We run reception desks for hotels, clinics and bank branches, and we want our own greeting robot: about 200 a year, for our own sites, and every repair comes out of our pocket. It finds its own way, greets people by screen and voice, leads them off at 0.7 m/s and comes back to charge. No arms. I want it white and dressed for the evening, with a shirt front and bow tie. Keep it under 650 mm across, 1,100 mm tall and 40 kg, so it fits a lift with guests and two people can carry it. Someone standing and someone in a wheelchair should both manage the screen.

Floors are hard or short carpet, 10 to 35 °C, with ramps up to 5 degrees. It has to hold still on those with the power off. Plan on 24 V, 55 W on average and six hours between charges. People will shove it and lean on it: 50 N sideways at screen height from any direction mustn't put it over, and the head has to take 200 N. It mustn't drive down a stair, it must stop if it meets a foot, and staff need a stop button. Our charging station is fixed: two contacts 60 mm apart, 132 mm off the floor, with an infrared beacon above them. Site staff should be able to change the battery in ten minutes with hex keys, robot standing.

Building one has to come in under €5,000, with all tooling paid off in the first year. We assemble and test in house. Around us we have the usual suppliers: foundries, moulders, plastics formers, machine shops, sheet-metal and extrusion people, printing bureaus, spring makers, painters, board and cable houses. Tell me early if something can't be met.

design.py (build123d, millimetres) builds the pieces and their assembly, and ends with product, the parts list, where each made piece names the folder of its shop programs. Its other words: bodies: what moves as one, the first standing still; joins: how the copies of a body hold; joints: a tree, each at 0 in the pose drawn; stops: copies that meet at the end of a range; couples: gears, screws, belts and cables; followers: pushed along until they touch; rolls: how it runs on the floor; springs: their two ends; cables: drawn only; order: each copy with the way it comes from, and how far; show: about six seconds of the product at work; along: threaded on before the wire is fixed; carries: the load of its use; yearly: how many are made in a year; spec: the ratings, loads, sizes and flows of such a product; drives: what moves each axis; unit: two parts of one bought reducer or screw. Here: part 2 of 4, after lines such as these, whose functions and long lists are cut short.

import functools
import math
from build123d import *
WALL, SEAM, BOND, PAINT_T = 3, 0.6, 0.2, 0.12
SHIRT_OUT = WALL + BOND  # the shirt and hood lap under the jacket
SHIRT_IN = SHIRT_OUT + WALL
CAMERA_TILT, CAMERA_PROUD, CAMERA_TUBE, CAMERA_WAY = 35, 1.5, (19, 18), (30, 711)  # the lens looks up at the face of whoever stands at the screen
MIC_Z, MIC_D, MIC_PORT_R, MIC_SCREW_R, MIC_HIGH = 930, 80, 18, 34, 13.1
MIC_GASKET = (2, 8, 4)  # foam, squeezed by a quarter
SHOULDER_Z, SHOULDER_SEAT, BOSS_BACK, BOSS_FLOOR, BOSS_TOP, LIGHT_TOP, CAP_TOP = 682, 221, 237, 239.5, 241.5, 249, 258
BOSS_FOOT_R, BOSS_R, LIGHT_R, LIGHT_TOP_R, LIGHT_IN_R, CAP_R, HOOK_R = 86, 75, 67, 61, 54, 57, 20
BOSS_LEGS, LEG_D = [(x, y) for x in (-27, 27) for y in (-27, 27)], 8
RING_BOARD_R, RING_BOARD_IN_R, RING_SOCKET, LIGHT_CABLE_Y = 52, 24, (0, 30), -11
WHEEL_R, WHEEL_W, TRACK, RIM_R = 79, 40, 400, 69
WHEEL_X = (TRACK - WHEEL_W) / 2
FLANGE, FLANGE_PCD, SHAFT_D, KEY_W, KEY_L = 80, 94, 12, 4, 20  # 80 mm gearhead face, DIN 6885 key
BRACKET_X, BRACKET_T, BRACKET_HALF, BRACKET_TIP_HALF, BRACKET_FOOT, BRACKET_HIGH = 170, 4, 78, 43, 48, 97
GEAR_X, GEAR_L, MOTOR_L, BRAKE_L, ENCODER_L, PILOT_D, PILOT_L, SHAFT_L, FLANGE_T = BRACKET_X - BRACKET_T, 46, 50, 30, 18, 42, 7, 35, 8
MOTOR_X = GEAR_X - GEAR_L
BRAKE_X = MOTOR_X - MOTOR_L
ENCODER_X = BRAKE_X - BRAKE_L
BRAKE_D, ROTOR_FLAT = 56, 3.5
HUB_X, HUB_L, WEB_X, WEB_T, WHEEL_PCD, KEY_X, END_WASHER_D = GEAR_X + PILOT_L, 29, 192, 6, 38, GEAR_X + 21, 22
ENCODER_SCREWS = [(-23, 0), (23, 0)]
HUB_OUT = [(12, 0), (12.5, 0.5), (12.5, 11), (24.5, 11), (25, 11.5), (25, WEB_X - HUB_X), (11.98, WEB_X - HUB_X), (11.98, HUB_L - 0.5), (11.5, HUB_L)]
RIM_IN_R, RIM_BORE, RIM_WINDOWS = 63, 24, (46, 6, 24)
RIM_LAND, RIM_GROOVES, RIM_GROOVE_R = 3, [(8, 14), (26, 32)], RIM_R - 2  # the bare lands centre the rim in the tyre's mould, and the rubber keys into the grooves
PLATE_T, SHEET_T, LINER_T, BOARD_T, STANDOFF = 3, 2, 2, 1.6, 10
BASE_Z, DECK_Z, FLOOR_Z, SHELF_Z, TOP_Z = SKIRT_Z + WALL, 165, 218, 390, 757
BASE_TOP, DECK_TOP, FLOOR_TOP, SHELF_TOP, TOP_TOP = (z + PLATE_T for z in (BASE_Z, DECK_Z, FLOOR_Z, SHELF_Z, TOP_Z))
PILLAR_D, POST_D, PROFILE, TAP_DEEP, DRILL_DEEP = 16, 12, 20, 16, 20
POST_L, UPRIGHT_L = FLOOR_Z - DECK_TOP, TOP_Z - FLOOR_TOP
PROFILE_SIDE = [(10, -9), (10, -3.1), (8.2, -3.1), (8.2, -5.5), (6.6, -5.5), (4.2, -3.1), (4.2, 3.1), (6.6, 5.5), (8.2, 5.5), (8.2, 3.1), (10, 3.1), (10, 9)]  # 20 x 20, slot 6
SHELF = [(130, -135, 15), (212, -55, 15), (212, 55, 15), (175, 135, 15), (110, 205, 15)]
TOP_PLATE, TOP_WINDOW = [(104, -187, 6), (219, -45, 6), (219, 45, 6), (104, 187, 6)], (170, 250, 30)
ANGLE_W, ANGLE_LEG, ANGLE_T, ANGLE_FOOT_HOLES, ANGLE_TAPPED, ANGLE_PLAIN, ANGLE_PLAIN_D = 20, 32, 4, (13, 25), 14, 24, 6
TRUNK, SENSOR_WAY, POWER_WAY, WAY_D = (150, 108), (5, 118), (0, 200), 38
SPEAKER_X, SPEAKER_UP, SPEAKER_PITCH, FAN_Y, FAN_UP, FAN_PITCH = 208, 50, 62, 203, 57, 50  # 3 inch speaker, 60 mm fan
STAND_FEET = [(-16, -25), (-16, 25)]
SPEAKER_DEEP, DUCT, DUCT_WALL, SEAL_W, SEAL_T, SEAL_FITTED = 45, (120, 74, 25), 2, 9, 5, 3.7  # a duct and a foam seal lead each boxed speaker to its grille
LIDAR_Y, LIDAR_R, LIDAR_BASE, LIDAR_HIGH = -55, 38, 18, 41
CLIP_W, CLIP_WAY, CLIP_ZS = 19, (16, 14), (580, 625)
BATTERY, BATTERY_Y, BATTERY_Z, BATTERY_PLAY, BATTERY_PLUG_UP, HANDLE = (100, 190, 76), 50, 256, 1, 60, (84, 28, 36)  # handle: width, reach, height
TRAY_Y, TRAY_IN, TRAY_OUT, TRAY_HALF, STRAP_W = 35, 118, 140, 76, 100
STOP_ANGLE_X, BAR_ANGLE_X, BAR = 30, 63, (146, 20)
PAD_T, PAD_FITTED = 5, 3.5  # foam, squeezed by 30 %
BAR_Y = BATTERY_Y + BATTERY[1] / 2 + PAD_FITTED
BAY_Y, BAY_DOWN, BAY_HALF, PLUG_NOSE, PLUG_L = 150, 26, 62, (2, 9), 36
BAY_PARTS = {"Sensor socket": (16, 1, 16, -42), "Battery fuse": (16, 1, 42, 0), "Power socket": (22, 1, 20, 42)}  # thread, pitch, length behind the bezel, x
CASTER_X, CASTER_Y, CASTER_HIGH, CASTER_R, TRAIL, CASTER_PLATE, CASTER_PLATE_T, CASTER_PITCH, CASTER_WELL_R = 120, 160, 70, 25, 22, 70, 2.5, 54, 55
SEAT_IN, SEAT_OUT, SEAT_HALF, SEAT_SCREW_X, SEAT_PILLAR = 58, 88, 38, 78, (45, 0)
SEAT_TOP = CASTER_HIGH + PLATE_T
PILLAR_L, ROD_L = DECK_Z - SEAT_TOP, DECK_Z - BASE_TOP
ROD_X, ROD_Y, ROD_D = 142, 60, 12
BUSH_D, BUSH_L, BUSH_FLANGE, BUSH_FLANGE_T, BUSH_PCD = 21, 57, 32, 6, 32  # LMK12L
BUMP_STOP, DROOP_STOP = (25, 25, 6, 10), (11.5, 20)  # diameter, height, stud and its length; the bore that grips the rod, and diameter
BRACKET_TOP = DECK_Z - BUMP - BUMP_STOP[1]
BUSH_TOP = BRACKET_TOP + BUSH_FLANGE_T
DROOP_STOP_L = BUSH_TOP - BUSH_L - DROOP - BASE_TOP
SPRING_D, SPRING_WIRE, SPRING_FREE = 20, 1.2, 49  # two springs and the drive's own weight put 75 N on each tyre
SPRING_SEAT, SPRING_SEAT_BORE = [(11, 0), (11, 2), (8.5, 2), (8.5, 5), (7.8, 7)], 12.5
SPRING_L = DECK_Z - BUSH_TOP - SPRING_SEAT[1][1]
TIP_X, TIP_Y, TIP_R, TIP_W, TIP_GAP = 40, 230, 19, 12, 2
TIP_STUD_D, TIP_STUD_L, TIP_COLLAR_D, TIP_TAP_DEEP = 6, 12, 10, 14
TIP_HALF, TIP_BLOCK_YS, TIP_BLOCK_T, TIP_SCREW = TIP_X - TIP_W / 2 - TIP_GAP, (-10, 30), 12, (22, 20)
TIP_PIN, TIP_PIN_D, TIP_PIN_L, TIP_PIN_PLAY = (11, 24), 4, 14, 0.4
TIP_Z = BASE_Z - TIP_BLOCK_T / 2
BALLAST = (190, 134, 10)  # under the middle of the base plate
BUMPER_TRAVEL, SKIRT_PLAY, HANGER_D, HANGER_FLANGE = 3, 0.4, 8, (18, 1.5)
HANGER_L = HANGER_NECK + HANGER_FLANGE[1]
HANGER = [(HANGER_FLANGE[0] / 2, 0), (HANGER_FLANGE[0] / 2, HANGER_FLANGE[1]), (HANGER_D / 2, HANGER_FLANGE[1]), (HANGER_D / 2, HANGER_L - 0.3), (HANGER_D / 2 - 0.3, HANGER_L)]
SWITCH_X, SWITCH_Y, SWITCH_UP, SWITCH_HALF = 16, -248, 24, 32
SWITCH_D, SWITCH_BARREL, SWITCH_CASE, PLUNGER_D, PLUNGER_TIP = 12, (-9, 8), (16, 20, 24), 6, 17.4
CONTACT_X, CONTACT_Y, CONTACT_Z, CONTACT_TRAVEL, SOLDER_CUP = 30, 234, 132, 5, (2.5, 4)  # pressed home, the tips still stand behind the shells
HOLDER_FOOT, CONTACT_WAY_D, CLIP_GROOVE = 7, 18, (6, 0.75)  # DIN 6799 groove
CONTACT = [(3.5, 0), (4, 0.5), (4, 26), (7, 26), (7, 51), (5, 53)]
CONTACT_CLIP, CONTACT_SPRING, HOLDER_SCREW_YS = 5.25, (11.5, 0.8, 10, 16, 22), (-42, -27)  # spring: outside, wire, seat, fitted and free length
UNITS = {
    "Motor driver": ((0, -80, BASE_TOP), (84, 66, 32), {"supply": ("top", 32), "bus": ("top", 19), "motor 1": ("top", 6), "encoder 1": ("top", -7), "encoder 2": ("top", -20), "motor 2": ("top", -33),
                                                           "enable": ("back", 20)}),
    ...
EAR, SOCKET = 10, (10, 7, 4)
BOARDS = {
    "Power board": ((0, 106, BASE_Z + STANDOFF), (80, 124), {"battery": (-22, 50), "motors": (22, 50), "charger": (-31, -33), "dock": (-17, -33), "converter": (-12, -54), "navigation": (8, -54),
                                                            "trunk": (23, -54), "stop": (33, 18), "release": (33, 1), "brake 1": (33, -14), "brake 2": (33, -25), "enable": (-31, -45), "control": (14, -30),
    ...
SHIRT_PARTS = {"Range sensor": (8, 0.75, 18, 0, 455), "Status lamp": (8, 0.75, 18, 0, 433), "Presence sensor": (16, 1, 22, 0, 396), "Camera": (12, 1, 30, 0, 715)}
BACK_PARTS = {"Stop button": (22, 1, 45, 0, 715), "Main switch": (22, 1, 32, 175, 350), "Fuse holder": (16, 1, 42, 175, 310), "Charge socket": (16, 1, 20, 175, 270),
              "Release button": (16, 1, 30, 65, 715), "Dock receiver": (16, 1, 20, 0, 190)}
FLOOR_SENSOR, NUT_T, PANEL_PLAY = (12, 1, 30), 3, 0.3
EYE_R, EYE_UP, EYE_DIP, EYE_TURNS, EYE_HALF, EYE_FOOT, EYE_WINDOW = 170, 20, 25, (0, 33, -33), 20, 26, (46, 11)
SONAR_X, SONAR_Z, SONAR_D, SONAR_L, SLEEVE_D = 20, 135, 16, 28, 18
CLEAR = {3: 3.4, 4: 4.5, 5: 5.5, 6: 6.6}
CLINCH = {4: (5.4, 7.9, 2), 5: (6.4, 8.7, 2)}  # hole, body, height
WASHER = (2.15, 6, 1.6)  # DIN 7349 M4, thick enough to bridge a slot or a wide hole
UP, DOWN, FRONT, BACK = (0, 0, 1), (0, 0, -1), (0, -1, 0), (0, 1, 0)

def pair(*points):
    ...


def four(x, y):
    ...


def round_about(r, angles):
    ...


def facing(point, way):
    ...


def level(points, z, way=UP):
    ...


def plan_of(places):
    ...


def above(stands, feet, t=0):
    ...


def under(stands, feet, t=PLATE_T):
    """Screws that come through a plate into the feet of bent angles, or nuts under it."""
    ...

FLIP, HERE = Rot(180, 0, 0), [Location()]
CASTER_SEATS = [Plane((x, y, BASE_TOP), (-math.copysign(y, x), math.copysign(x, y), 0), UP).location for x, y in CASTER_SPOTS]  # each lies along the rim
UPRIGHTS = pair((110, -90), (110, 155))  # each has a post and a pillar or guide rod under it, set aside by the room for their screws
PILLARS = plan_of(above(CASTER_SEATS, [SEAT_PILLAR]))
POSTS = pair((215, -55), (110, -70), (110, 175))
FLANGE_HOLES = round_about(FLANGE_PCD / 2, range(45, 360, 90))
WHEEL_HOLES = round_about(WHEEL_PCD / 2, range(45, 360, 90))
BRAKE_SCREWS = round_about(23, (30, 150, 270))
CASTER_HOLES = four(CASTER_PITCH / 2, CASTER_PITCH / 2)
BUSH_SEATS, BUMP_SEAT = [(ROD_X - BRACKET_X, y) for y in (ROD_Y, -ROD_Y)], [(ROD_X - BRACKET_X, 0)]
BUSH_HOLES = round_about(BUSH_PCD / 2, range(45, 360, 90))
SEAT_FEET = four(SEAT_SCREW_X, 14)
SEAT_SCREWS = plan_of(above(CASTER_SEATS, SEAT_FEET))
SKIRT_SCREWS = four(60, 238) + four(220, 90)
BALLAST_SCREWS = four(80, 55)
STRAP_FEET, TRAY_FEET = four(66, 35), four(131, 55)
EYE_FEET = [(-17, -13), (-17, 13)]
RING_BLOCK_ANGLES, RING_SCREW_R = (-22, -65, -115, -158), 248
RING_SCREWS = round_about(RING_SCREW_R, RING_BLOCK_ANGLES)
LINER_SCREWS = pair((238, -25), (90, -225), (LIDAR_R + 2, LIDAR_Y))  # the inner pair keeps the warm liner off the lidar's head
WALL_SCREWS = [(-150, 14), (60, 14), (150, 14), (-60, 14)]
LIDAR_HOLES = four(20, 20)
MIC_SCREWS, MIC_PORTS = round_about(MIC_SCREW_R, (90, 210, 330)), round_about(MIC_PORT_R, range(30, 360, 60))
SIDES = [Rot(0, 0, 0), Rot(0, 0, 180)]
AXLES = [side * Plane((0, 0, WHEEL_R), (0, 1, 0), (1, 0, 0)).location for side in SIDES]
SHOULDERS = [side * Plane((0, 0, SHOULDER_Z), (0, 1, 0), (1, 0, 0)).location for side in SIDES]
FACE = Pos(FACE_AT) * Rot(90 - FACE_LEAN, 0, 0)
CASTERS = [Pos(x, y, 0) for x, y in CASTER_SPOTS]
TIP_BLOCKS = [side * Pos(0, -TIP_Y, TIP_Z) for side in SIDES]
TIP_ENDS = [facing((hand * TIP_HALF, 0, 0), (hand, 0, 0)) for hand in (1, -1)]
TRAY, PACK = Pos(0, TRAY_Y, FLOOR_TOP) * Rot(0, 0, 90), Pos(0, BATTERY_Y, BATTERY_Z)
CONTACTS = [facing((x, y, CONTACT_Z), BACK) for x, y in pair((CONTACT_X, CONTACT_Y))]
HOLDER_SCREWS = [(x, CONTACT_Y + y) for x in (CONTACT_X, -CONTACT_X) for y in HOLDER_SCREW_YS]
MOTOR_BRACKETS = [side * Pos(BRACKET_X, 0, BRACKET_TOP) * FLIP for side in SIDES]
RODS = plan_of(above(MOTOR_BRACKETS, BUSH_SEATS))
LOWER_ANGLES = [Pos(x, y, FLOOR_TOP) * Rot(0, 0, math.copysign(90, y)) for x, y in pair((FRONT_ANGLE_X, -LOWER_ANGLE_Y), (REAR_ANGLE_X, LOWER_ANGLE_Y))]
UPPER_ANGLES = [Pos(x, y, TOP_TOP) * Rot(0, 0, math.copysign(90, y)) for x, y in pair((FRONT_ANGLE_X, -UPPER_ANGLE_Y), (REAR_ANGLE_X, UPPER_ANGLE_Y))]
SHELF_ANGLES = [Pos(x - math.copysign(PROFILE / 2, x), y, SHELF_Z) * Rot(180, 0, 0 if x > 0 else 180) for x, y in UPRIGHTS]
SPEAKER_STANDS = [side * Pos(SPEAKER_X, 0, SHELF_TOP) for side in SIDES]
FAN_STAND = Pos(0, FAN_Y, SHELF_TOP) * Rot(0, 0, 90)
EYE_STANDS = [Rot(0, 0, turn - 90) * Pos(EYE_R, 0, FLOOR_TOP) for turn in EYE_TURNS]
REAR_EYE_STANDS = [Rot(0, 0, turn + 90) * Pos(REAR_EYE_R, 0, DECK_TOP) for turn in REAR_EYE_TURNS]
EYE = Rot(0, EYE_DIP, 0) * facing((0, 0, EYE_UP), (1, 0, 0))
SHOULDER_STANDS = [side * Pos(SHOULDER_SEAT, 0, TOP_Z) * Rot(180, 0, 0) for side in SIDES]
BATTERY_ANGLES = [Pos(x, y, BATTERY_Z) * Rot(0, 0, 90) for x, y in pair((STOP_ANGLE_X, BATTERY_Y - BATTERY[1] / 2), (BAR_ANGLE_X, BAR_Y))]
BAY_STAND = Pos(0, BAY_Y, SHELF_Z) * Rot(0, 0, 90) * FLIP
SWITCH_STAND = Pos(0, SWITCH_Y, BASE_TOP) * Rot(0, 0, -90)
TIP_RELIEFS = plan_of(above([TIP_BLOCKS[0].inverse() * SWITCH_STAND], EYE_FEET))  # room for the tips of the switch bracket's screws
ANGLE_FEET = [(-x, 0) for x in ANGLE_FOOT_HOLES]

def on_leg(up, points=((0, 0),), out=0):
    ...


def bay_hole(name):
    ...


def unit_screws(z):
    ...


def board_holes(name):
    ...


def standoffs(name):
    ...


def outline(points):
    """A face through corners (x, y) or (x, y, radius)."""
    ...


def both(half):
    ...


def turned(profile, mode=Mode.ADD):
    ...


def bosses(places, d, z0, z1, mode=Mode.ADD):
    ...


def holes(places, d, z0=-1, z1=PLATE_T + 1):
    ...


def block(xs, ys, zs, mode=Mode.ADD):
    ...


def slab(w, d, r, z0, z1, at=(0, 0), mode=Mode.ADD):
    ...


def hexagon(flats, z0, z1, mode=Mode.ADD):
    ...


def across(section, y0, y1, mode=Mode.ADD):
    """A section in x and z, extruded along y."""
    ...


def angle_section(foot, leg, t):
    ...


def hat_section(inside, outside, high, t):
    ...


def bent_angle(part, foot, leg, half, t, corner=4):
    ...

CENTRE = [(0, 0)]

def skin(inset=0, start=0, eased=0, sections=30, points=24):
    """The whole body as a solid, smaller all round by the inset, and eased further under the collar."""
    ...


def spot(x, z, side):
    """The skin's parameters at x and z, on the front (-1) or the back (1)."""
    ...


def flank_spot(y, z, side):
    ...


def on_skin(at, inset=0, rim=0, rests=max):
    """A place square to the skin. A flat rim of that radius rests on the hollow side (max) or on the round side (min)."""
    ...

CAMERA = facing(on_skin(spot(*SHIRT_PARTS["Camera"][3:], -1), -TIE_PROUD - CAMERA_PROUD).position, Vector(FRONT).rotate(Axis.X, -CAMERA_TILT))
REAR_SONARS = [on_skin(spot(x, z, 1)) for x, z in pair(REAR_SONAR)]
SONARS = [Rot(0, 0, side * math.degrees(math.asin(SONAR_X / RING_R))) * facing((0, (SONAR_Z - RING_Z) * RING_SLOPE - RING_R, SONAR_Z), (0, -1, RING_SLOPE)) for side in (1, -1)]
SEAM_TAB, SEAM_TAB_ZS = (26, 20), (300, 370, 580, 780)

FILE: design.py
def make_shelf():
    with BuildPart() as p:
        extrude(outline(both(SHELF)), PLATE_T)
        for at in UPRIGHTS:
            slab(PROFILE + 1, PROFILE + 1, 1.5, 0, PLATE_T, at, Mode.SUBTRACT)
        holes(plan_of(under(SHELF_ANGLES, ANGLE_FEET)), CLEAR[4])
        holes(plan_of(under([*SPEAKER_STANDS, FAN_STAND, BAY_STAND], STAND_FEET)), CLEAR[3])
        holes(unit_screws(SHELF_TOP), 3)
        holes(standoffs("Chest board"), 4.2)
        holes([TRUNK], WAY_D)
    return p.part


def make_top_plate():
    with BuildPart() as p:
        extrude(outline(both(TOP_PLATE)), PLATE_T)
        slab(*TOP_WINDOW, 0, PLATE_T, mode=Mode.SUBTRACT)
        holes(UPRIGHTS, CLEAR[6])
        holes(plan_of(under(UPPER_ANGLES, ANGLE_FEET)), CLEAR[4])
        holes(plan_of(under(SHOULDER_STANDS, STAND_FEET)), CLEAR[3])
    return p.part


def make_column(d, high):
    point = DRILL_DEEP + 2.5 / math.tan(math.radians(59))
    end = [(0, point), (2.5, DRILL_DEEP), (2.5, TAP_DEEP), (3, TAP_DEEP), (3, 0), (d / 2 - 0.5, 0), (d / 2, 0.5)]
    with BuildPart() as p:
        turned(end + [(r, high - z) for r, z in end[::-1]])
    return p.part


def make_deck_pillar():
    return make_column(PILLAR_D, PILLAR_L)


def make_guide_rod():
    return make_column(ROD_D, ROD_L)


def make_slot_post():
    return make_column(POST_D, POST_L)


PROFILE_OUTLINE = [(x * c - y * s, x * s + y * c) for c, s in ((1, 0), (0, 1), (-1, 0), (0, -1)) for x, y in PROFILE_SIDE]
SHELF_HOLE = facing((PROFILE / 2, 0, SHELF_Z - ANGLE_TAPPED - FLOOR_TOP), (1, 0, 0))


def make_upright():
    with BuildPart() as p:
        extrude(outline(PROFILE_OUTLINE), UPRIGHT_L)
        holes(CENTRE, 5, 0, UPRIGHT_L)
        holes([facing((0, 0, 0), UP), facing((0, 0, UPRIGHT_L), DOWN)], 6, 0, TAP_DEEP)
        holes([SHELF_HOLE], CLEAR[4], -PROFILE, 0)
    return p.part


def make_frame_angle():
    with BuildPart() as p:
        bent_angle(p, ANGLE_LEG, ANGLE_LEG, ANGLE_W / 2, ANGLE_T)
        holes(ANGLE_FEET, 4)
        holes(on_leg(ANGLE_PLAIN), ANGLE_PLAIN_D, -ANGLE_T, 0)
        holes(on_leg(ANGLE_TAPPED), 4, -ANGLE_T, 0)
    return p.part


def make_stand(up, half, window, pitch):
    with BuildPart() as p:
        bent_angle(p, 26, up + half, half, PLATE_T)
        holes(STAND_FEET, 3)
        holes(on_leg(up), window, -PLATE_T, 0)
        holes(on_leg(up, four(pitch / 2, pitch / 2)), 3, -PLATE_T, 0)
    return p.part


def make_speaker_bracket():
    return make_stand(SPEAKER_UP, 42, 72, SPEAKER_PITCH)


SPEAKERS = [stand * on_leg(SPEAKER_UP)[0] for stand in SPEAKER_STANDS]


def duct_ring(wide, inset):
    """A wall round the duct's bore, from the speaker's flange out to that inset of the skin."""
    w, h, r = DUCT
    slab(w + 2 * wide, h + 2 * wide, r + wide, 2, 60)
    slab(w, h, r, 2 + DUCT_WALL, 60, mode=Mode.SUBTRACT)
    add(SPEAKERS[0].inverse() * skin(inset, 180), mode=Mode.INTERSECT)


def duct_lip(inset, t):
    with BuildPart() as p:
        duct_ring(SEAL_W, inset)
        add(SPEAKERS[0].inverse() * skin(inset + t, 180), mode=Mode.SUBTRACT)
    return p.part


def make_speaker_duct():
    lip = duct_lip(WALL + SEAL_FITTED, DUCT_WALL)
    with BuildPart() as p:
        duct_ring(DUCT_WALL, WALL + SEAL_FITTED + DUCT_WALL / 2)
        add(lip)
        holes(CENTRE, 72.5, 0, 4)
        holes(four(SPEAKER_PITCH / 2, SPEAKER_PITCH / 2), CLEAR[3], 0, 4)
    return p.part


def make_speaker_seal():
    return duct_lip(WALL + SEAL_FITTED - SEAL_T, SEAL_T)


def make_sensor_bracket():
    t, dip, leg = SHEET_T, math.radians(EYE_DIP), EYE_UP + 12
    tip = (leg * math.sin(dip), leg * math.cos(dip))
    with BuildPart() as p:
        across([(-EYE_FOOT, 0), (0, 0, 2 * t), tip, (tip[0] - t * math.cos(dip), tip[1] + t * math.sin(dip)), (-t * math.tan(math.pi / 4 - dip / 2), t, t), (-EYE_FOOT, t)], -EYE_HALF, EYE_HALF)
        fillet([e for e in p.edges().filter_by(GeomType.LINE) if abs(e.length - t) < 1e-6], 4)
        holes(EYE_FEET, CLEAR[3])
        holes([EYE], FLOOR_SENSOR[0] + PANEL_PLAY, -t, 0)
    return p.part


def make_fan_bracket():
    return make_stand(FAN_UP, 34, 57, FAN_PITCH)


def make_shoulder_bracket():
    return make_stand(TOP_Z - SHOULDER_Z, 38, 2 * HOOK_R, 2 * BOSS_LEGS[-1][0])


def make_plug_bracket():
    with BuildPart() as p:
        bent_angle(p, 26, BAY_DOWN + 18, BAY_HALF, PLATE_T)
        holes(STAND_FEET, 3)
        for name, (d, *_) in BAY_PARTS.items():
            holes([bay_hole(name)], d + PANEL_PLAY, -PLATE_T, 0)
    return p.part


def bent_hat(part, inside, outside, high, half, t):
    across(hat_section(inside, outside, high, t), -half, half)
    fillet([e for e in part.edges().filter_by(Axis.Z) if abs(e.center().X) > outside - 1], 5)


def make_battery_tray():
    """A plinth that lifts the pack to the sill of the hatch."""
    top = BATTERY_Z - FLOOR_TOP
    on_top = lambda stands, feet: [TRAY.inverse() * place for place in above(stands, feet)]
    with BuildPart() as p:
        bent_hat(p, TRAY_IN, TRAY_OUT, top - SHEET_T, TRAY_HALF, SHEET_T)
        holes(TRAY_FEET, CLEAR[5])
        holes(on_top(BATTERY_ANGLES, ANGLE_FEET), CLEAR[4], -SHEET_T, 0)
        holes(on_top([PACK], STRAP_FEET), CLINCH[4][0], -SHEET_T, 0)
    return p.part


def make_battery_strap():
    with BuildPart() as p:
        bent_hat(p, BATTERY[0] / 2 + BATTERY_PLAY, TRAY_HALF, BATTERY[2] + BATTERY_PLAY, STRAP_W / 2, SHEET_T)
        holes(STRAP_FEET, CLEAR[5])
    return p.part


def make_battery_bar():
    """Screwed across the pack's end, it presses the pack against two angles through the pad."""
    with BuildPart() as p:
        slab(*BAR, 4, 0, PLATE_T)
        holes(pair((BAR_ANGLE_X, 0)), CLEAR[5])
    return p.part


def make_battery_pad():
    with BuildPart() as p:
        slab(BATTERY[0] - 10, BAR[1], 4, 0, PAD_T)
    return p.part


# ---------------------------------------------------------------- drive


def make_motor_bracket():
    """It hangs by its foot from two linear bushes."""
    up = BRACKET_TOP - WHEEL_R
    waist = [(BRACKET_HALF, 28), (BRACKET_TIP_HALF, 60, 10), (BRACKET_TIP_HALF, BRACKET_HIGH), (BRACKET_HALF, BRACKET_HIGH)]
    with BuildPart() as p:
        across(angle_section(BRACKET_FOOT, BRACKET_HIGH, BRACKET_T), -BRACKET_HALF, BRACKET_HALF)
        extrude([side * (Plane.YZ * outline(waist)) for side in SIDES], BRACKET_T, both=True, mode=Mode.SUBTRACT)
        fillet(p.edges().filter_by(Axis.X).group_by(Axis.Z)[-1] + p.edges().filter_by(Axis.Z).group_by(Axis.X)[0], 6)
        holes(BUSH_SEATS, BUSH_D + 0.4, 0, BRACKET_T)
        holes(above([Pos(seat) for seat in BUSH_SEATS], BUSH_HOLES), 4, 0, BRACKET_T)
        holes(BUMP_SEAT, BUMP_STOP[2], 0, BRACKET_T)
        holes(on_leg(up), PILOT_D + 0.3, -BRACKET_T, 0)
        holes(on_leg(up, FLANGE_HOLES), CLEAR[6], -BRACKET_T, 0)
    return p.part


KEYWAY_TO = SHAFT_D / 2 + 1.8


def make_wheel_hub():
    """Keyed on the gearhead's shaft, whose own two ball bearings carry the wheel; the end screw draws it against the shaft's collar."""
    with BuildPart() as p:
        turned([(SHAFT_D / 2, 0.5), (SHAFT_D / 2 + 0.5, 0), *HUB_OUT, (SHAFT_D / 2, HUB_L)])
        block((0, KEYWAY_TO), (-KEY_W / 2, KEY_W / 2), (0, HUB_L), Mode.SUBTRACT)
        holes(WHEEL_HOLES, 5, 0, HUB_L)
    return p.part


def make_end_washer():
    return make_sleeve(CLEAR[4] / 2, END_WASHER_D / 2, PLATE_T)


RIM_WEB = (WEB_X - WHEEL_X, WEB_X - WHEEL_X + WEB_T)
RIM_IN = [(RIM_IN_R + 0.5, 0), (RIM_IN_R, 0.5), (RIM_IN_R, RIM_WEB[0] - 2), (RIM_IN_R - 2, RIM_WEB[0]), (RIM_BORE / 2 + 0.5, RIM_WEB[0]), (RIM_BORE / 2, RIM_WEB[0] + 0.5),
          (RIM_BORE / 2, RIM_WEB[1]), (RIM_IN_R - 2, RIM_WEB[1]), (RIM_IN_R, RIM_WEB[1] + 2), (RIM_IN_R, WHEEL_W - 0.5), (RIM_IN_R + 0.5, WHEEL_W)]
TYRE_SEAT = [corner for a, b in RIM_GROOVES[::-1] for corner in ((RIM_R, b), (RIM_GROOVE_R, b), (RIM_GROOVE_R, a), (RIM_R, a))]
RIM_OUT = [(RIM_R - 0.5, WHEEL_W), (RIM_R, WHEEL_W - 0.5), *TYRE_SEAT, (RIM_R, 0.5), (RIM_R - 0.5, 0)]


def make_wheel_rim():
    r, count, d = RIM_WINDOWS
    with BuildPart() as p:
        turned([*RIM_OUT, *RIM_IN])  # knurled between the grooves
        holes(WHEEL_HOLES, CLEAR[5], *RIM_WEB)
        holes(round_about(r, range(0, 360, 360 // count)), d, *RIM_WEB)
    return p.part


def make_tyre():
    with BuildPart() as p:
        turned([(RIM_R, RIM_LAND), (WHEEL_R - 0.6, RIM_LAND, 4), (WHEEL_R, WHEEL_W / 2), (WHEEL_R - 0.6, WHEEL_W - RIM_LAND, 4), (RIM_R, WHEEL_W - RIM_LAND), *TYRE_SEAT])
    return p.part


def make_sleeve(inner, outer, high):
    with BuildPart() as p:
        turned([(inner, 0), (outer, 0), (outer, high), (inner, high)])
    return p.part


def make_gearhead():
    with BuildPart() as p:
        slab(FLANGE, FLANGE, 6, -GEAR_L, 0)
        turned([(0, 0), (PILOT_D / 2 - 0.025, 0), (PILOT_D / 2 - 0.025, PILOT_L - 0.8), (PILOT_D / 2 - 0.5, PILOT_L - 0.3), (0, PILOT_L - 0.3)])
        holes(CENTRE, 56, -GEAR_L, 3 - GEAR_L)
        holes(CENTRE, 18, -GEAR_L, -18)
        holes(CENTRE, 53, -38, -18)
        holes(CENTRE, 15.06, -18, PILOT_L)
        holes(FLANGE_HOLES, 6, -16, 0)
        holes(FLANGE_HOLES, 5, -GEAR_L, 12 - GEAR_L)
    return p.part


def key_shape(mode):
    with BuildSketch(Plane((SHAFT_D / 2 - 2.5, 0, KEY_X - GEAR_X), UP, (1, 0, 0))) as s:
        SlotOverall(KEY_L, KEY_W)
    extrude(s.sketch, KEY_W, dir=(1, 0, 0), mode=mode)


def make_gearhead_shaft():
    r = SHAFT_D / 2 - 0.01  # 12 h7
    with BuildPart() as p:
        turned([(0, -28.5), (7.3, -28.5), (7.3, -37.9), (26, -37.9), (26, -18.1), (7.5, -18.1), (7.5, PILOT_L), (r, PILOT_L), (r, SHAFT_L - 0.5), (r - 0.5, SHAFT_L), (0, SHAFT_L)])
        holes(CENTRE, 4, SHAFT_L - 10, SHAFT_L)  # DIN 332 tapped centre
        key_shape(Mode.SUBTRACT)
    return p.part


def make_key():
    with BuildPart() as p:
        key_shape(Mode.ADD)
    return p.part


def make_motor():
    with BuildPart() as p:
        slab(FLANGE, FLANGE, 6, -FLANGE_T, 0)
        turned([(0, -MOTOR_L), (38, -MOTOR_L, 3), (38, 0), (27.97, 0), (27.97, 1.5), (27.5, 2), (0, 2)])
        holes(CENTRE, 41, 8 - MOTOR_L, -8)
        holes(CENTRE, 8.06, -MOTOR_L, 2)
        holes(FLANGE_HOLES, CLEAR[5], -FLANGE_T, 0)
        holes(BRAKE_SCREWS, 3, -MOTOR_L, 8 - MOTOR_L)
        block((-8, 8), (36, 43), (-36, -24))
    return p.part


def make_motor_rotor():
    end = -MOTOR_L - BRAKE_L - 13
    with BuildPart() as p:
        bosses(CENTRE, 8, end, 16)
        bosses(CENTRE, 40, 8.2 - MOTOR_L, -8.2)
        block((ROTOR_FLAT, 5), (-4, 4), (end, -MOTOR_L - 3.5), Mode.SUBTRACT)
    return p.part


def make_brake():
    with BuildPart() as p:
        turned([(5, -BRAKE_L), (BRAKE_D / 2, -BRAKE_L, 1), (BRAKE_D / 2, 0), (5, 0)])
        block((-5, 5), (BRAKE_D / 2 - 2, BRAKE_D / 2 + 5), (-22, -14))
        holes(CENTRE, 40, -10, -4)
        holes(BRAKE_SCREWS, CLEAR[3], -BRAKE_L, 0)
        holes(ENCODER_SCREWS, 3, -BRAKE_L, 8 - BRAKE_L)
    return p.part


def make_brake_disc():
    with BuildPart() as p:
        turned([(4.015, -9.8), (19.5, -9.8), (19.5, -4.2), (4.015, -4.2)])
        block((ROTOR_FLAT + 0.015, 5), (-4, 4), (-9.8, -4.2))
    return p.part


def make_encoder():
    with BuildPart() as p:
        bosses(CENTRE, 36, -ENCODER_L, 0)
        slab(54, 12, 5, -2, 0)
        block((-6, 6), (16, 23), (-14, -4))
        holes(CENTRE, 28, 2 - ENCODER_L, -2)
        holes(CENTRE, 10, -2, 0)
        holes(ENCODER_SCREWS, CLEAR[3], -2, 0)
    return p.part


def make_encoder_disc():
    with BuildPart() as p:
        turned([(4.015, -12), (12.5, -12), (12.5, -11), (6, -11), (6, -4), (4.015, -4)])
    return p.part


def make_clip(groove, outside, t, gap):
    with BuildPart() as p:
        turned([(groove / 2, 0), (outside / 2, 0), (outside / 2, t), (groove / 2, t)])
        block((0, outside), (-gap / 2, gap / 2), (0, t), Mode.SUBTRACT)
    return p.part


# ---------------------------------------------------------------- casters, suspension, bumper and dock contacts


def make_caster_seat():
    high = CASTER_HIGH - BASE_TOP
    with BuildPart() as p:
        bent_hat(p, SEAT_IN, SEAT_OUT, high, SEAT_HALF, PLATE_T)
        holes(CASTER_HOLES, CLINCH[5][0], high, high + PLATE_T)
        holes([SEAT_PILLAR], CLEAR[6], high, high + PLATE_T)
        holes(SEAT_FEET, CLEAR[5])
    return p.part

def make_guide_bush():
    foot = BUSH_FLANGE_T - BUSH_L
    with BuildPart() as p:
        slab(BUSH_FLANGE, BUSH_FLANGE, 4, 0, BUSH_FLANGE_T)
        turned([(0, foot), (BUSH_D / 2 - 0.5, foot), (BUSH_D / 2, foot + 0.5), (BUSH_D / 2, 0), (0, 0)])
        holes(CENTRE, ROD_D + 0.04, foot, BUSH_FLANGE_T)
        holes(BUSH_HOLES, CLEAR[4], 0, BUSH_FLANGE_T)
    return p.part


def make_spring_seat():
    with BuildPart() as p:
        turned([(SPRING_SEAT_BORE / 2, 0), *SPRING_SEAT, (SPRING_SEAT_BORE / 2, SPRING_SEAT[-1][1])])
    return p.part


def make_drive_spring():
    return make_sleeve(SPRING_D / 2 - SPRING_WIRE, SPRING_D / 2, SPRING_L)


def make_bump_stop():
    d, high, stud, long = BUMP_STOP
    with BuildPart() as p:
        bosses(CENTRE, d, 0, high)
        bosses(CENTRE, stud, -long, 0)
    return p.part


def make_droop_stop():
    return make_sleeve(DROOP_STOP[0] / 2, DROOP_STOP[1] / 2, DROOP_STOP_L)


def make_skirt_sleeve():
    with BuildPart() as p:
        turned([(CLEAR[4] / 2, 0), *HANGER, (CLEAR[4] / 2, HANGER_L)])
    return p.part


SWITCH_HOLES = on_leg(SWITCH_UP, pair((SWITCH_X, 0)))


def make_switch_bracket():
    with BuildPart() as p:
        bent_angle(p, EYE_FOOT, SWITCH_UP + 14, SWITCH_HALF, PLATE_T)
        holes(EYE_FEET, CLEAR[3])
        holes(SWITCH_HOLES, SWITCH_D + PANEL_PLAY, -PLATE_T, 0)
    return p.part


def make_bumper_switch():
    """Two nuts set it so that its plunger just presses the skirt forward."""
    back, nose = SWITCH_BARREL
    with BuildPart() as p:
        slab(*SWITCH_CASE[:2], 2, back - SWITCH_CASE[2], back)
        bosses(CENTRE, SWITCH_D, back, nose)
        holes(CENTRE, PLUNGER_D + 0.06, back, nose)
        holes(CENTRE, PLUNGER_D + 2.2, back - 7, back)
    return p.part


def make_bumper_plunger():
    r, back = PLUNGER_D / 2, SWITCH_BARREL[0]
    with BuildPart() as p:
        turned([(0, back - 2), (r + 1, back - 2), (r + 1, back - 0.5), (r, back - 0.5), (r, PLUNGER_TIP, r - 0.1), (0, PLUNGER_TIP)])
    return p.part


def make_caster_plate():
    with BuildPart() as p:
        slab(CASTER_PLATE, CASTER_PLATE, 6, CASTER_HIGH - CASTER_PLATE_T, CASTER_HIGH)
        turned([(0, 54), (8, 54), (8, 56), (5, 56), (5, 62), (22, 62, 2), (22, CASTER_HIGH), (0, CASTER_HIGH)])
        holes(CASTER_HOLES, CLEAR[5], 60, CASTER_HIGH)
    return p.part


def make_caster_fork():
    with BuildPart() as p:
        turned([(0, 52), (21, 52, 3), (21, 61.95), (0, 61.95)])
        extrude(Plane.YZ * outline([(-16, 53), (TRAIL - 8, CASTER_R - 9, 8), (TRAIL + 12, CASTER_R - 9, 8), (18, 53)]), 5, both=True)
        turned([(0, 53.9), (8.1, 53.9), (8.1, 56.05), (5.04, 56.05), (5.04, 62), (0, 62)], Mode.SUBTRACT)
        holes([facing((0, TRAIL, CASTER_R), (1, 0, 0))], 8.08, -6, 6)
    return p.part


def make_caster_wheel():
    half = [(4, 5.2), (CASTER_R, 5.2, 2), (CASTER_R, 20, 3), (18, 20), (17, 18), (0, 18)]
    with BuildPart() as p:
        turned(half + [(r, -z) for r, z, *_ in half[:2:-1]] + [(CASTER_R, -20, 3), (CASTER_R, -5.2, 2), (4, -5.2)])
    return p.part


def make_anti_tip_block():
    """Pinned and screwed under the base plate, it carries a wheel's stud in each end."""
    heights = (-TIP_BLOCK_T / 2, TIP_BLOCK_T / 2)
    with BuildPart() as p:
        block((-TIP_HALF, TIP_HALF), TIP_BLOCK_YS, heights)
        holes(TIP_ENDS, TIP_STUD_D, -TIP_TAP_DEEP, 0)
        holes(TIP_ENDS, 5, -TIP_HALF, 0)
        holes(pair(TIP_SCREW), 5, *heights)
        holes(pair(TIP_PIN), TIP_PIN_D, *heights)
        holes(TIP_RELIEFS, CLEAR[4], *heights)
    return p.part


def make_ballast():
    with BuildPart() as p:
        slab(*BALLAST[:2], 10, 0, BALLAST[2])
        holes(BALLAST_SCREWS, 5, -1, BALLAST[2] + 1)
    return p.part


def make_anti_tip_stud():
    collar, end = TIP_COLLAR_D / 2, TIP_GAP + TIP_W
    with BuildPart() as p:
        turned([*shank(TIP_STUD_D, TIP_STUD_L), (collar, 0), (collar, TIP_GAP + 2.4), (4, TIP_GAP + 2.4), (4, end - 2.4), (collar, end - 2.4), (collar, end), (0, end)])
        hexagon(KEYS[TIP_STUD_D][1], end - 4, end, Mode.SUBTRACT)
    return p.part


def make_anti_tip_wheel():
    end = TIP_GAP + TIP_W
    with BuildPart() as p:
        turned([(4.04, TIP_GAP + 2.5), (10, TIP_GAP + 2.5), (10, TIP_GAP), (TIP_R, TIP_GAP, 3), (TIP_R, end, 3), (10, end), (10, end - 2.5), (4.04, end - 2.5)])
    return p.part


def make_contact():
    d, w = CLIP_GROOVE
    with BuildPart() as p:
        turned([(0, 0), *CONTACT, (0, CONTACT[-1][1])])
        turned([(d / 2, CONTACT_CLIP), (d, CONTACT_CLIP), (d, CONTACT_CLIP + w), (d / 2, CONTACT_CLIP + w)], Mode.SUBTRACT)
        holes(CENTRE, SOLDER_CUP[0], 0, SOLDER_CUP[1])
    return p.part


def make_contact_spring():
    outside, wire, _, fitted, _ = CONTACT_SPRING
    return make_sleeve(outside / 2 - wire, outside / 2, fitted)


def make_contact_holder():
    """It hangs by its foot under the deck."""
    up, back, heel = DECK_Z - CONTACT_Z, CONTACT_CLIP + CLIP_GROOVE[1], HOLDER_SCREW_YS[0] - 8
    axis = [facing((0, 0, up), BACK)]
    with BuildPart() as p:
        extrude(Plane.YZ * outline([(heel, 0), (12, 0), (33, up - 10), (33, up + 10, 2), (back, up + 10, 2), (back, HOLDER_FOOT, 2), (heel, HOLDER_FOOT, 2)]), 10, both=True)
        holes(axis, 2 * CONTACT[1][0] + 0.6, 0, 40)
        holes(axis, CONTACT_SPRING[0] + 1, CONTACT_SPRING[2], 40)
        holes(axis, 2 * CONTACT[3][0] + 0.6, CONTACT[3][1] - CONTACT_TRAVEL, 40)
        holes([(0, y) for y in HOLDER_SCREW_YS], CLEAR[4], 0, HOLDER_FOOT)
    return p.part


# ---------------------------------------------------------------- boards and bought electrics


def make_board(name):
    with BuildPart() as p:
        slab(*BOARDS[name][1], 3, 0, BOARD_T)
        holes(board_holes(name), 3.2)
    return p.part


def make_power_board():
    return make_board("Power board")


def make_controller_board():
    return make_board("Controller board")


def make_chest_board():
    return make_board("Chest board")


def make_ring_board():
    with BuildPart() as p:
        bosses(CENTRE, 2 * RING_BOARD_R, 0, BOARD_T)
        holes(CENTRE, 2 * RING_BOARD_IN_R)
        holes(BOSS_LEGS, 3.2)
    return p.part


def socket_place(name, socket):
    _, (w, d, h), sockets = UNITS[name]
    side, s = sockets[socket]
    origin, x_dir, way = {"top": ((s, 8 - d / 2, h), (1, 0, 0), UP), "front": ((s, -d / 2, 15), (1, 0, 0), FRONT), "back": ((s, d / 2, 15), (1, 0, 0), BACK),
                          "left": ((w / 2, s, 15), BACK, (1, 0, 0)), "right": ((-w / 2, s, 15), BACK, (-1, 0, 0))}[side]
    return Plane(origin, x_dir, way).location


def make_unit(name):
    """A cased module with two fixing ears, cooling ribs and its sockets."""
    _, (w, d, h), sockets = UNITS[name]
    with BuildPart() as p:
        slab(w, d, 3, 0, h)
        slab(w + 2 * EAR, 20, 3, 0, 2)
        holes(pair(((w + EAR) / 2, 0)), CLEAR[3])
        with Locations((0, 7, h)), GridLocations(8, 1, w // 8 - 1, 1):
            Box(4, d - 24, 6, mode=Mode.SUBTRACT)
        with Locations([socket_place(name, s) for s in sockets]):
            Box(*SOCKET[:2], 2 * SOCKET[2])
    return p.part


def make_battery():
    (wide, reach, up), end = HANDLE, (0, BATTERY[1] / 2)
    with BuildPart() as p:
        slab(wide, 2 * reach, 10, up - 4, up + 4, end)
        slab(wide - 12, 2 * reach - 12, 4, up - 4, up + 4, end, Mode.SUBTRACT)
        slab(*BATTERY[:2], 5, 0, BATTERY[2])
        block((-10, 10), (0, BATTERY[1] / 2 + 8), (BATTERY_PLUG_UP - 5, BATTERY_PLUG_UP + 5))
    return p.part


def make_lidar():
    with BuildPart() as p:
        turned([(0, 0), (LIDAR_R, 0), (LIDAR_R, LIDAR_BASE, 1), (8, LIDAR_BASE), (8, LIDAR_BASE + 6), (11, LIDAR_BASE + 6), (11, LIDAR_BASE + 9), (0, LIDAR_BASE + 9)])
        holes(LIDAR_HOLES, 3, 0, 7)
    return p.part


def make_lidar_head():
    z = LIDAR_BASE
    with BuildPart() as p:
        turned([(8.04, z + 0.6), (LIDAR_R - 2, z + 0.6), (LIDAR_R - 3, LIDAR_HIGH, 4), (0, LIDAR_HIGH), (0, z + 9.05), (11.1, z + 9.05), (11.1, z + 5.95), (8.04, z + 5.95)])
        holes([facing((x, 0, z + 10), FRONT) for x in (-12, 12)], 10, 28, LIDAR_R)
    return p.part


def make_speaker():
    with BuildPart() as p:
        slab(78, 78, 10, 0, 2)
        turned([(0, -SPEAKER_DEEP), (35, -SPEAKER_DEEP, 4), (35, 0), (36, 0), (36, 4), (0, 4)])
        turned([(0, -6), (9, -9), (31, 4), (0, 4)], Mode.SUBTRACT)
        holes(four(SPEAKER_PITCH / 2, SPEAKER_PITCH / 2), CLEAR[3])
    return p.part


def make_fan():
    with BuildPart() as p:
        slab(60, 60, 4, 0, 15)
        holes(CENTRE, 57, 0, 15)
        bosses(CENTRE, 25, 0, 14)
        block((-29, 29), (-1.5, 1.5), (0, 2))
        with Locations((0, 0, 8)), PolarLocations(19, 7):
            Box(16, 11, 1, rotation=(40, 0, 0))
        holes(four(FAN_PITCH / 2, FAN_PITCH / 2), CLEAR[3], 0, 15)
    return p.part


def make_fan_guard():
    eyes = four(FAN_PITCH / 2, FAN_PITCH / 2)
    with BuildPart() as p:
        for turn in (45, -45):
            with Locations(Pos(0, 0, 0.8) * Rot(0, 0, turn)):
                Box(FAN_PITCH * math.sqrt(2), 1.6, 1.6)
        for r in range(8, 27, 6):
            turned([(r, 0), (r + 1.6, 0), (r + 1.6, 1.6), (r, 1.6)])
        bosses(eyes, 7, 0, 1.6)
        holes(eyes, CLEAR[3])
    return p.part


def make_cable_clip():
    wide, high = CLIP_WAY
    with BuildPart() as p:
        slab(CLIP_W, CLIP_W, 2, 0, 2)
        across(both([(wide / 2 + 1.2, 0), (wide / 2 + 1.2, high + 3.2, 3.2)]), -3, 3)
        across(both([(wide / 2, 2), (wide / 2, high + 2, 2)]), -3, 3, Mode.SUBTRACT)  # the loop opens by a latch
    return p.part


def make_microphone_array():
    with BuildPart() as p:
        bosses(CENTRE, MIC_D, -BOARD_T, 0)
        bosses(MIC_PORTS, 2 * MIC_GASKET[1], 0, MIC_HIGH)
        block((-5, 5), (-4, 4), (-6, 0))
        holes(MIC_SCREWS, 3.2, -BOARD_T, 0)
    return p.part


BEZELS = {
    "Range sensor": [(5.5, 0), (5.5, 2.5, 2), (0, 2.5)],
    "Status lamp": [(5.5, 0), (5.5, 1), (3.5, 1.5), (3.5, 4, 2.4), (0, 4)],
    "Presence sensor": [(9.5, 0), (9.5, 1.5), (8, 1.5), (8, 7, 5.4), (0, 7)],
    "Camera": [(7.5, 0), (7, 1.5), (4.5, 1.5), (4, 0.8), (0, 1.5)],
    "Stop button": [(15, 0), (15, 8), (10, 8), (10, 16), (20, 16), (20, 26, 6), (0, 28)],
    "Main switch": [(13, 0), (12.5, 2.5), (9, 2.5), (9, 5, 1), (0, 5)],
    "Fuse holder": [(10, 0), (10, 3), (7.5, 3), (7, 11, 1), (0, 11)],
    "Charge socket": [(9.5, 0), (9.5, 2), (8, 2), (8, 7), (6.3, 7), (6.3, -4), (0, -4)],
    "Floor sensor": [(8, 0), (8, 2.5), (5, 2.5), (5, 2), (0, 2)],
    "Release button": [(9.5, 0), (9, 2), (6.5, 2), (6.5, 3, 0.5), (0, 3)],
    "Dock receiver": [(9.5, 0), (9.5, 1.5), (7.5, 1.5), (7.5, 3, 1), (0, 3)],
    "Battery fuse": [(10, 0), (10, 3), (7.5, 3), (7, 11, 1), (0, 11)],
    **{name: [(d / 2 + 2, 0), (d / 2 + 2, PLUG_NOSE[0]), (d / 2, PLUG_NOSE[0]), (d / 2, PLUG_NOSE[1]), (0, PLUG_NOSE[1])] for name, (d, *_) in BAY_PARTS.items() if "socket" in name},
}
PANEL_PARTS = {**SHIRT_PARTS, **BACK_PARTS, **BAY_PARTS, "Floor sensor": FLOOR_SENSOR}


def make_panel_part(name):
    d, _, behind = PANEL_PARTS[name][:3]
    with BuildPart() as p:
        turned([(0, -behind), (d / 2 - 0.6, -behind), (d / 2, 0.6 - behind), (d / 2, 0), *BEZELS[name]])
    return p.part


def make_thin_nut(d):
    with BuildPart() as p:
        hexagon(d + 4, 0, NUT_T)
        holes(CENTRE, d)
    return p.part


def make_panel_nut(name):
    return make_thin_nut(PANEL_PARTS[name][0])


def make_plug(socket):
    """Its coupling ring screws onto the socket; key and pins are left undrawn"""
    r, (seat, nose) = BAY_PARTS[socket][0] / 2, PLUG_NOSE
    with BuildPart() as p:
        turned([(0, nose + 1), (r, nose + 1), (r, seat), (r + 2, seat), (r + 2, nose + 5), (r, nose + 5), (r, PLUG_L - 8), (r - 2, PLUG_L), (0, PLUG_L)])
    return p.part


def make_sonar():
    with BuildPart() as p:
        turned([(0, -SONAR_L), (SONAR_D / 2, -SONAR_L, 0.5), (SONAR_D / 2, 1), (6.5, 1), (6.5, 0), (0, 0)])
    return p.part


def make_bushing(bore, d, flange, deep, high, wall):
    """A rubber bush whose lip springs out behind the wall."""
    with BuildPart() as p:
        turned([(bore / 2, -deep), (d / 2 - 0.4, -deep), (d / 2 + 0.6, -wall - 0.1), (d / 2, -wall - 0.1), (d / 2, 0), (flange / 2, 0), (flange / 2, high, high / 2), (bore / 2, high)])
    return p.part


def make_hatch_nut():
    with BuildPart() as p:
        turned([(2, 0), (10, 0), (10, 1.2), (4, 1.2), (4, 5), (2, 5)])
    return p.part


# ---------------------------------------------------------------- standard parts

KEYS = {3: (2.5, 2), 4: (3, 2.5), 5: (4, 3), 6: (5, 4)}  # hexagon sockets of cap and button heads


def shank(d, length):
    return [(0, -length), (0.39 * d, -length), (d / 2, 0.11 * d - length), (d / 2, 0)]


def make_cap_screw(d, length):
    head = {3: 5.5, 4: 7, 5: 8.5, 6: 10}[d] / 2
    with BuildPart() as p:
        turned([*shank(d, length), (head, 0), (head, 0.9 * d), (0.9 * head, d), (0, d)])
        hexagon(KEYS[d][0], 0.45 * d, d, Mode.SUBTRACT)
    return p.part


def make_button_screw(d, length):
    head, high = {3: 5.7, 4: 7.6, 5: 9.5, 6: 10.5}[d] / 2, 0.55 * d
    with BuildPart() as p:
        turned([*shank(d, length), (head, 0), (head, 0.15 * high), (0.9 * head, 0.4 * high), (0.46 * head, high), (0, high)])
        hexagon(KEYS[d][1], 0.4 * high, high, Mode.SUBTRACT)
    return p.part


def make_tapping_screw(d, length):
    with BuildPart() as p:
        turned([(0, -length), (0.1 * d, -length), (d / 2, 0.8 * d - length), (d / 2, 0), (0.95 * d, 0), (0.95 * d, 0.48 * d), (0.63 * d, 0.83 * d), (0, 0.83 * d)])
        for turn in (0, 90):
            with Locations(Pos(0, 0, 0.83 * d) * Rot(0, 0, turn)):
                Box(d, 0.2 * d, 0.9 * d, mode=Mode.SUBTRACT)
    return p.part


def make_clinch_nut(d):
    hole, body, high = CLINCH[d]
    with BuildPart() as p:
        turned([(d / 2, -0.9), (hole / 2, -0.9), (hole / 2, 0), (body / 2, 0), (body / 2, high), (d / 2, high)])
    return p.part


def make_spring_pin(d, length):
    r, bore = d / 2, 0.3 * d
    with BuildPart() as p:
        turned([(bore, 0), (r - 0.3, 0), (r, 0.7), (r, length - 0.7), (r - 0.3, length), (bore, length)])  # drawn with its slot shut
    return p.part


def make_insert():
    with BuildPart() as p:
        turned([(2, -8), (2.5, -8), (2.5, 0), (2, 0)])
    return p.part


# ---------------------------------------------------------------- where each copy stands


def on_axles(x, points=CENTRE, way=UP):
    return [axle * place for axle in AXLES for place in level(points, x, way)]


def on_shoulders(x, points=CENTRE):
    return [shoulder * Pos(u, v, x) for shoulder in SHOULDERS for u, v in points]


def along_axles(*xs):
    return [axle * Pos(0, 0, x) for axle in AXLES for x in xs]


def panel_places(name):
    """A panel part on the outside of its shell, and its nut on the inside."""
    d, _, _, x, z = PANEL_PARTS[name]
    if name == "Camera":
        return {name: [CAMERA], name + " nut": [CAMERA * Pos(0, 0, -CAMERA_TUBE[1]) * FLIP]}
    at, outer, inner = (spot(x, z, 1), -PAINT_T, WALL) if name in BACK_PARTS else (spot(x, z, -1), SHIRT_OUT, SHIRT_IN)
    return {name: [on_skin(at, outer, d / 2, min)], name + " nut": [on_skin(at, inner, (d + 4) / math.sqrt(3)) * FLIP]}


# Leads rise beside the uprights: the upright, and the face that carries their clips
RISERS = {"camera": (0, (-1, 0, 0)), "face": (1, (1, 0, 0)), "stop": (2, (1, 0, 0)), "ring 1": (2, FRONT), "ring 2": (3, FRONT)}
SWITCHES = [SWITCH_STAND * hole for hole in SWITCH_HOLES]
BAR_PLACE = Plane((0, BAR_Y, BATTERY_Z + ANGLE_TAPPED), (1, 0, 0), BACK).location
FLOOR_EYES = [stand * EYE for stand in EYE_STANDS + REAR_EYE_STANDS]
FRONT_ANGLES, REAR_ANGLES = LOWER_ANGLES[:2] + UPPER_ANGLES[:2], LOWER_ANGLES[2:] + UPPER_ANGLES[2:]
PLACES = {
    "Base plate": [Pos(0, 0, BASE_Z)],
    "Motor bracket": MOTOR_BRACKETS,
    "Guide rod": level(RODS, BASE_TOP),
    "Rod screw": level(RODS, BASE_Z, DOWN) + level(RODS, DECK_TOP),
    "Guide bush": level(RODS, BRACKET_TOP),
    "Bush screw": above(level(RODS, BUSH_TOP), BUSH_HOLES),
    "Motor": along_axles(MOTOR_X),
    "Motor rotor": along_axles(MOTOR_X),
    "Motor screw": on_axles(MOTOR_X - FLANGE_T, FLANGE_HOLES, DOWN),
    "Brake": along_axles(BRAKE_X),
    "Brake disc": along_axles(BRAKE_X),
    "Brake screw": on_axles(ENCODER_X, BRAKE_SCREWS, DOWN),
    "Encoder": along_axles(ENCODER_X),
    "Encoder disc": along_axles(ENCODER_X),
    "Encoder screw": on_axles(ENCODER_X - 2, ENCODER_SCREWS, DOWN),
    "Gearhead": along_axles(GEAR_X),
    "Gearhead pinion": along_axles(MOTOR_X + 4),
    "Gearhead shaft": along_axles(GEAR_X),
    "Key": along_axles(GEAR_X),
    "Gearhead screw": on_axles(BRACKET_X, FLANGE_HOLES),
    "Wheel hub": along_axles(HUB_X),
    "End washer": along_axles(HUB_X + HUB_L),
    "End screw": along_axles(HUB_X + HUB_L + PLATE_T),
    "Wheel rim": along_axles(WHEEL_X),
    "Tyre": along_axles(WHEEL_X),
    "Wheel screw": on_axles(WEB_X + WEB_T, WHEEL_HOLES),
    "Spring seat": level(RODS, BUSH_TOP),
    "Drive spring": level(RODS, DECK_Z - SPRING_L),
    "Bump stop": under(MOTOR_BRACKETS, BUMP_SEAT, 0),
    "Droop stop": level(RODS, BASE_TOP),
    "Caster seat": CASTER_SEATS,
    "Seat nut": level(SEAT_SCREWS, BASE_Z, DOWN),
    "Seat screw": level(SEAT_SCREWS, BASE_TOP + PLATE_T),
    "Caster plate": above(CASTER_SEATS, CENTRE, -BASE_TOP),
    "Caster fork": CASTERS,
    "Caster wheel": [c * facing((0, TRAIL, CASTER_R), (1, 0, 0)) for c in CASTERS],
    "Caster nut": above(CASTER_SEATS, CASTER_HOLES, SEAT_TOP - BASE_TOP),
    "Caster screw": level(plan_of(above(CASTER_SEATS, CASTER_HOLES)), CASTER_HIGH - CASTER_PLATE_T, DOWN),
    "Anti-tip block": TIP_BLOCKS,
    "Anti-tip pin": above(TIP_BLOCKS, pair(TIP_PIN), -TIP_BLOCK_T / 2),
    "Anti-tip screw": above(TIP_BLOCKS, pair(TIP_SCREW), BASE_TOP - TIP_Z),
    **dict.fromkeys(["Anti-tip stud", "Anti-tip wheel"], [place * end for place in TIP_BLOCKS for end in TIP_ENDS]),
    "Ballast": [Pos(0, 0, BASE_Z - BALLAST[2])],
    "Ballast screw": level(BALLAST_SCREWS, BASE_TOP),
    "Plate nut": level(SKIRT_SCREWS, BASE_TOP),
    "Battery tray": [TRAY],
    "Tray nut": under([TRAY], TRAY_FEET),
    "Tray screw": above([TRAY], TRAY_FEET, SHEET_T),
    "Battery": [PACK],
    "Battery strap": [PACK],
    "Strap nut": under([PACK], STRAP_FEET, SHEET_T),
    "Strap screw": above([PACK], STRAP_FEET, SHEET_T),
    "Battery bar": [BAR_PLACE],
    "Battery pad": [BAR_PLACE * FLIP],
    "Bar screw": above([BAR_PLACE], pair((BAR_ANGLE_X, 0)), PLATE_T),
    "Plug bracket": [BAY_STAND],
    **{name: [BAY_STAND * bay_hole(name)] for name in BAY_PARTS},
    **{name + " nut": [BAY_STAND * bay_hole(name) * Pos(0, 0, -PLATE_T) * FLIP] for name in BAY_PARTS},
    **{f"{kind} plug": [BAY_STAND * bay_hole(f"{kind} socket")] for kind in ("Sensor", "Power")},
    **{name: [Pos(unit[0])] for name, unit in (UNITS | BOARDS).items()},
    "Module screw": [place for z in (BASE_TOP, DECK_TOP, SHELF_TOP) for place in level(unit_screws(z), z + 2)],
    "Standoff": [place for name, board in BOARDS.items() for place in level(standoffs(name), board[0][2] - STANDOFF)],
    "Board screw": [place for name, board in BOARDS.items() for place in level(standoffs(name), board[0][2] + BOARD_T)],
    "Floor sensor": FLOOR_EYES,
    "Floor sensor nut": [eye * Pos(0, 0, -SHEET_T) * FLIP for eye in FLOOR_EYES],
    "Sensor bracket": EYE_STANDS + REAR_EYE_STANDS,
    "Sensor screw": above(EYE_STANDS + REAR_EYE_STANDS, EYE_FEET, SHEET_T),
    "Switch bracket": [SWITCH_STAND],
    "Switch screw": above([SWITCH_STAND], EYE_FEET, PLATE_T),
    "Bumper switch": SWITCHES,
    "Bumper plunger": SWITCHES,
    "Switch nut": [switch * Pos(0, 0, z) for z in (-PLATE_T - NUT_T, 0) for switch in SWITCHES],
    "Skirt": [Pos(0, 0, -SKIRT_PLAY)],
    "Rear edge": [Pos(0, 0, -SKIRT_PLAY)],
    "Skirt sleeve": level(SKIRT_SCREWS, BASE_Z - HANGER_L),
    "Skirt screw": level(SKIRT_SCREWS, BASE_Z - HANGER_L, DOWN),
    "Contact holder": [Pos(x, y, DECK_Z) * Rot(0, 180, 0) for x, y in plan_of(CONTACTS)],
    "Holder nut": level(HOLDER_SCREWS, DECK_TOP),
    "Holder screw": level(HOLDER_SCREWS, DECK_Z - HOLDER_FOOT, DOWN),
    "Contact": CONTACTS,
    "Contact spring": [c * Pos(0, 0, CONTACT_SPRING[2]) for c in CONTACTS],
    "Contact clip": [Plane((c * Pos(0, 0, CONTACT_CLIP + 0.04)).position, DOWN, BACK).location for c in CONTACTS],
    "Deck pillar": level(PILLARS, SEAT_TOP),
    "Pillar screw": level(PILLARS, CASTER_HIGH, DOWN) + level(PILLARS, DECK_TOP),
    "Deck": [Pos(0, 0, DECK_Z)],
    "Grommet": level([TRUNK, SENSOR_WAY, POWER_WAY], DECK_TOP) + level([TRUNK, POWER_WAY], FLOOR_TOP) + level([TRUNK], SHELF_TOP),
    "Lidar": [Pos(0, LIDAR_Y, DECK_TOP)],
    "Lidar head": [Pos(0, LIDAR_Y, DECK_TOP)],
    "Lidar screw": level([(x, y + LIDAR_Y) for x, y in LIDAR_HOLES], DECK_Z, DOWN),
    "Slot wall": [Pos(0, 0, DECK_TOP) * Rot(0, 0, -90)],
    "Wall grommet": [facing((0, SHEET_T, DECK_TOP + 15), BACK)],
    "Wall screw": level(WALL_SCREWS, DECK_TOP + SHEET_T),
    "Slot post": level(POSTS, DECK_TOP),
    "Post screw": level(POSTS, DECK_Z, DOWN) + level(POSTS, FLOOR_TOP),
    "Base ring": HERE,
    "Ring block": [Rot(0, 0, a) for a in RING_BLOCK_ANGLES],
    "Ring insert": level(RING_SCREWS, DECK_Z),
    "Ring screw": level(RING_SCREWS, DECK_TOP + LINER_T),
    "Sonar sleeve": SONARS + REAR_SONARS,
    "Sonar": SONARS + REAR_SONARS,
    "Lower liner": [Pos(0, 0, DECK_TOP)],
    "Upper liner": [Pos(0, 0, FLOOR_Z - LINER_T)],
    "Liner screw": level(LINER_SCREWS, FLOOR_Z - LINER_T, DOWN),
    "Body floor": [Pos(0, 0, FLOOR_Z)],
    "Upright": [Pos(x, y, FLOOR_TOP) for x, y in UPRIGHTS],
    "Upright screw": level(UPRIGHTS, FLOOR_Z, DOWN) + level(UPRIGHTS, TOP_TOP),

    "Frame angle": LOWER_ANGLES + SHELF_ANGLES + UPPER_ANGLES + BATTERY_ANGLES,
    "Angle screw": under(LOWER_ANGLES + SHELF_ANGLES + UPPER_ANGLES, ANGLE_FEET) + under(BATTERY_ANGLES, ANGLE_FEET, SHEET_T),
    "Shelf washer": [a * on_leg(ANGLE_TAPPED, out=PROFILE)[0] for a in SHELF_ANGLES],
    "Shelf screw": [a * on_leg(ANGLE_TAPPED, out=PROFILE + WASHER[2])[0] for a in SHELF_ANGLES],
    "Shelf": [Pos(0, 0, SHELF_Z)],
    "Speaker bracket": SPEAKER_STANDS,
    "Speaker": SPEAKERS,
    "Speaker duct": SPEAKERS,
    "Speaker seal": SPEAKERS,
    "Speaker screw": above(SPEAKERS, four(SPEAKER_PITCH / 2, SPEAKER_PITCH / 2), 4),
    "Fan bracket": [FAN_STAND],
    "Fan": [FAN_STAND * on_leg(FAN_UP)[0]],
    "Fan guard": [FAN_STAND * on_leg(FAN_UP, out=15)[0]],
    "Fan screw": [FAN_STAND * place for place in on_leg(FAN_UP, four(FAN_PITCH / 2, FAN_PITCH / 2), 16.6)],
    "Cable clip": level([(0, -150), (0, -55), (0, 55)], DECK_Z, DOWN)
                  + [Plane(Vector(*UPRIGHTS[k], z) + Vector(face) * PROFILE / 2, Vector(UP).cross(Vector(face)), face).location for k, face in RISERS.values() for z in CLIP_ZS],
    "Top plate": [Pos(0, 0, TOP_Z)],
    "Shoulder bracket": SHOULDER_STANDS,
    "Foot screw": under([*SPEAKER_STANDS, FAN_STAND, BAY_STAND, *SHOULDER_STANDS], STAND_FEET),
    **dict.fromkeys(["Front shell", "Shirt front", "Hood", "Bow tie", "Hem rib", "Chest rib", "Microphone mount", "Rear shell", "Tail rib", "Back rib", "Hood splice", "Hood ledge", "Hatch"], HERE),
    "Seam tab": [Plane((at := on_skin(flank_spot(-3, z, hand), WALL + LINER_T + 0.1, 13)).position, Vector(BACK) - Plane(at).z_dir * Plane(at).z_dir.Y, Plane(at).z_dir).location
                 for hand in (1, -1) for z in SEAM_TAB_ZS],
    "Face frame": [FACE],
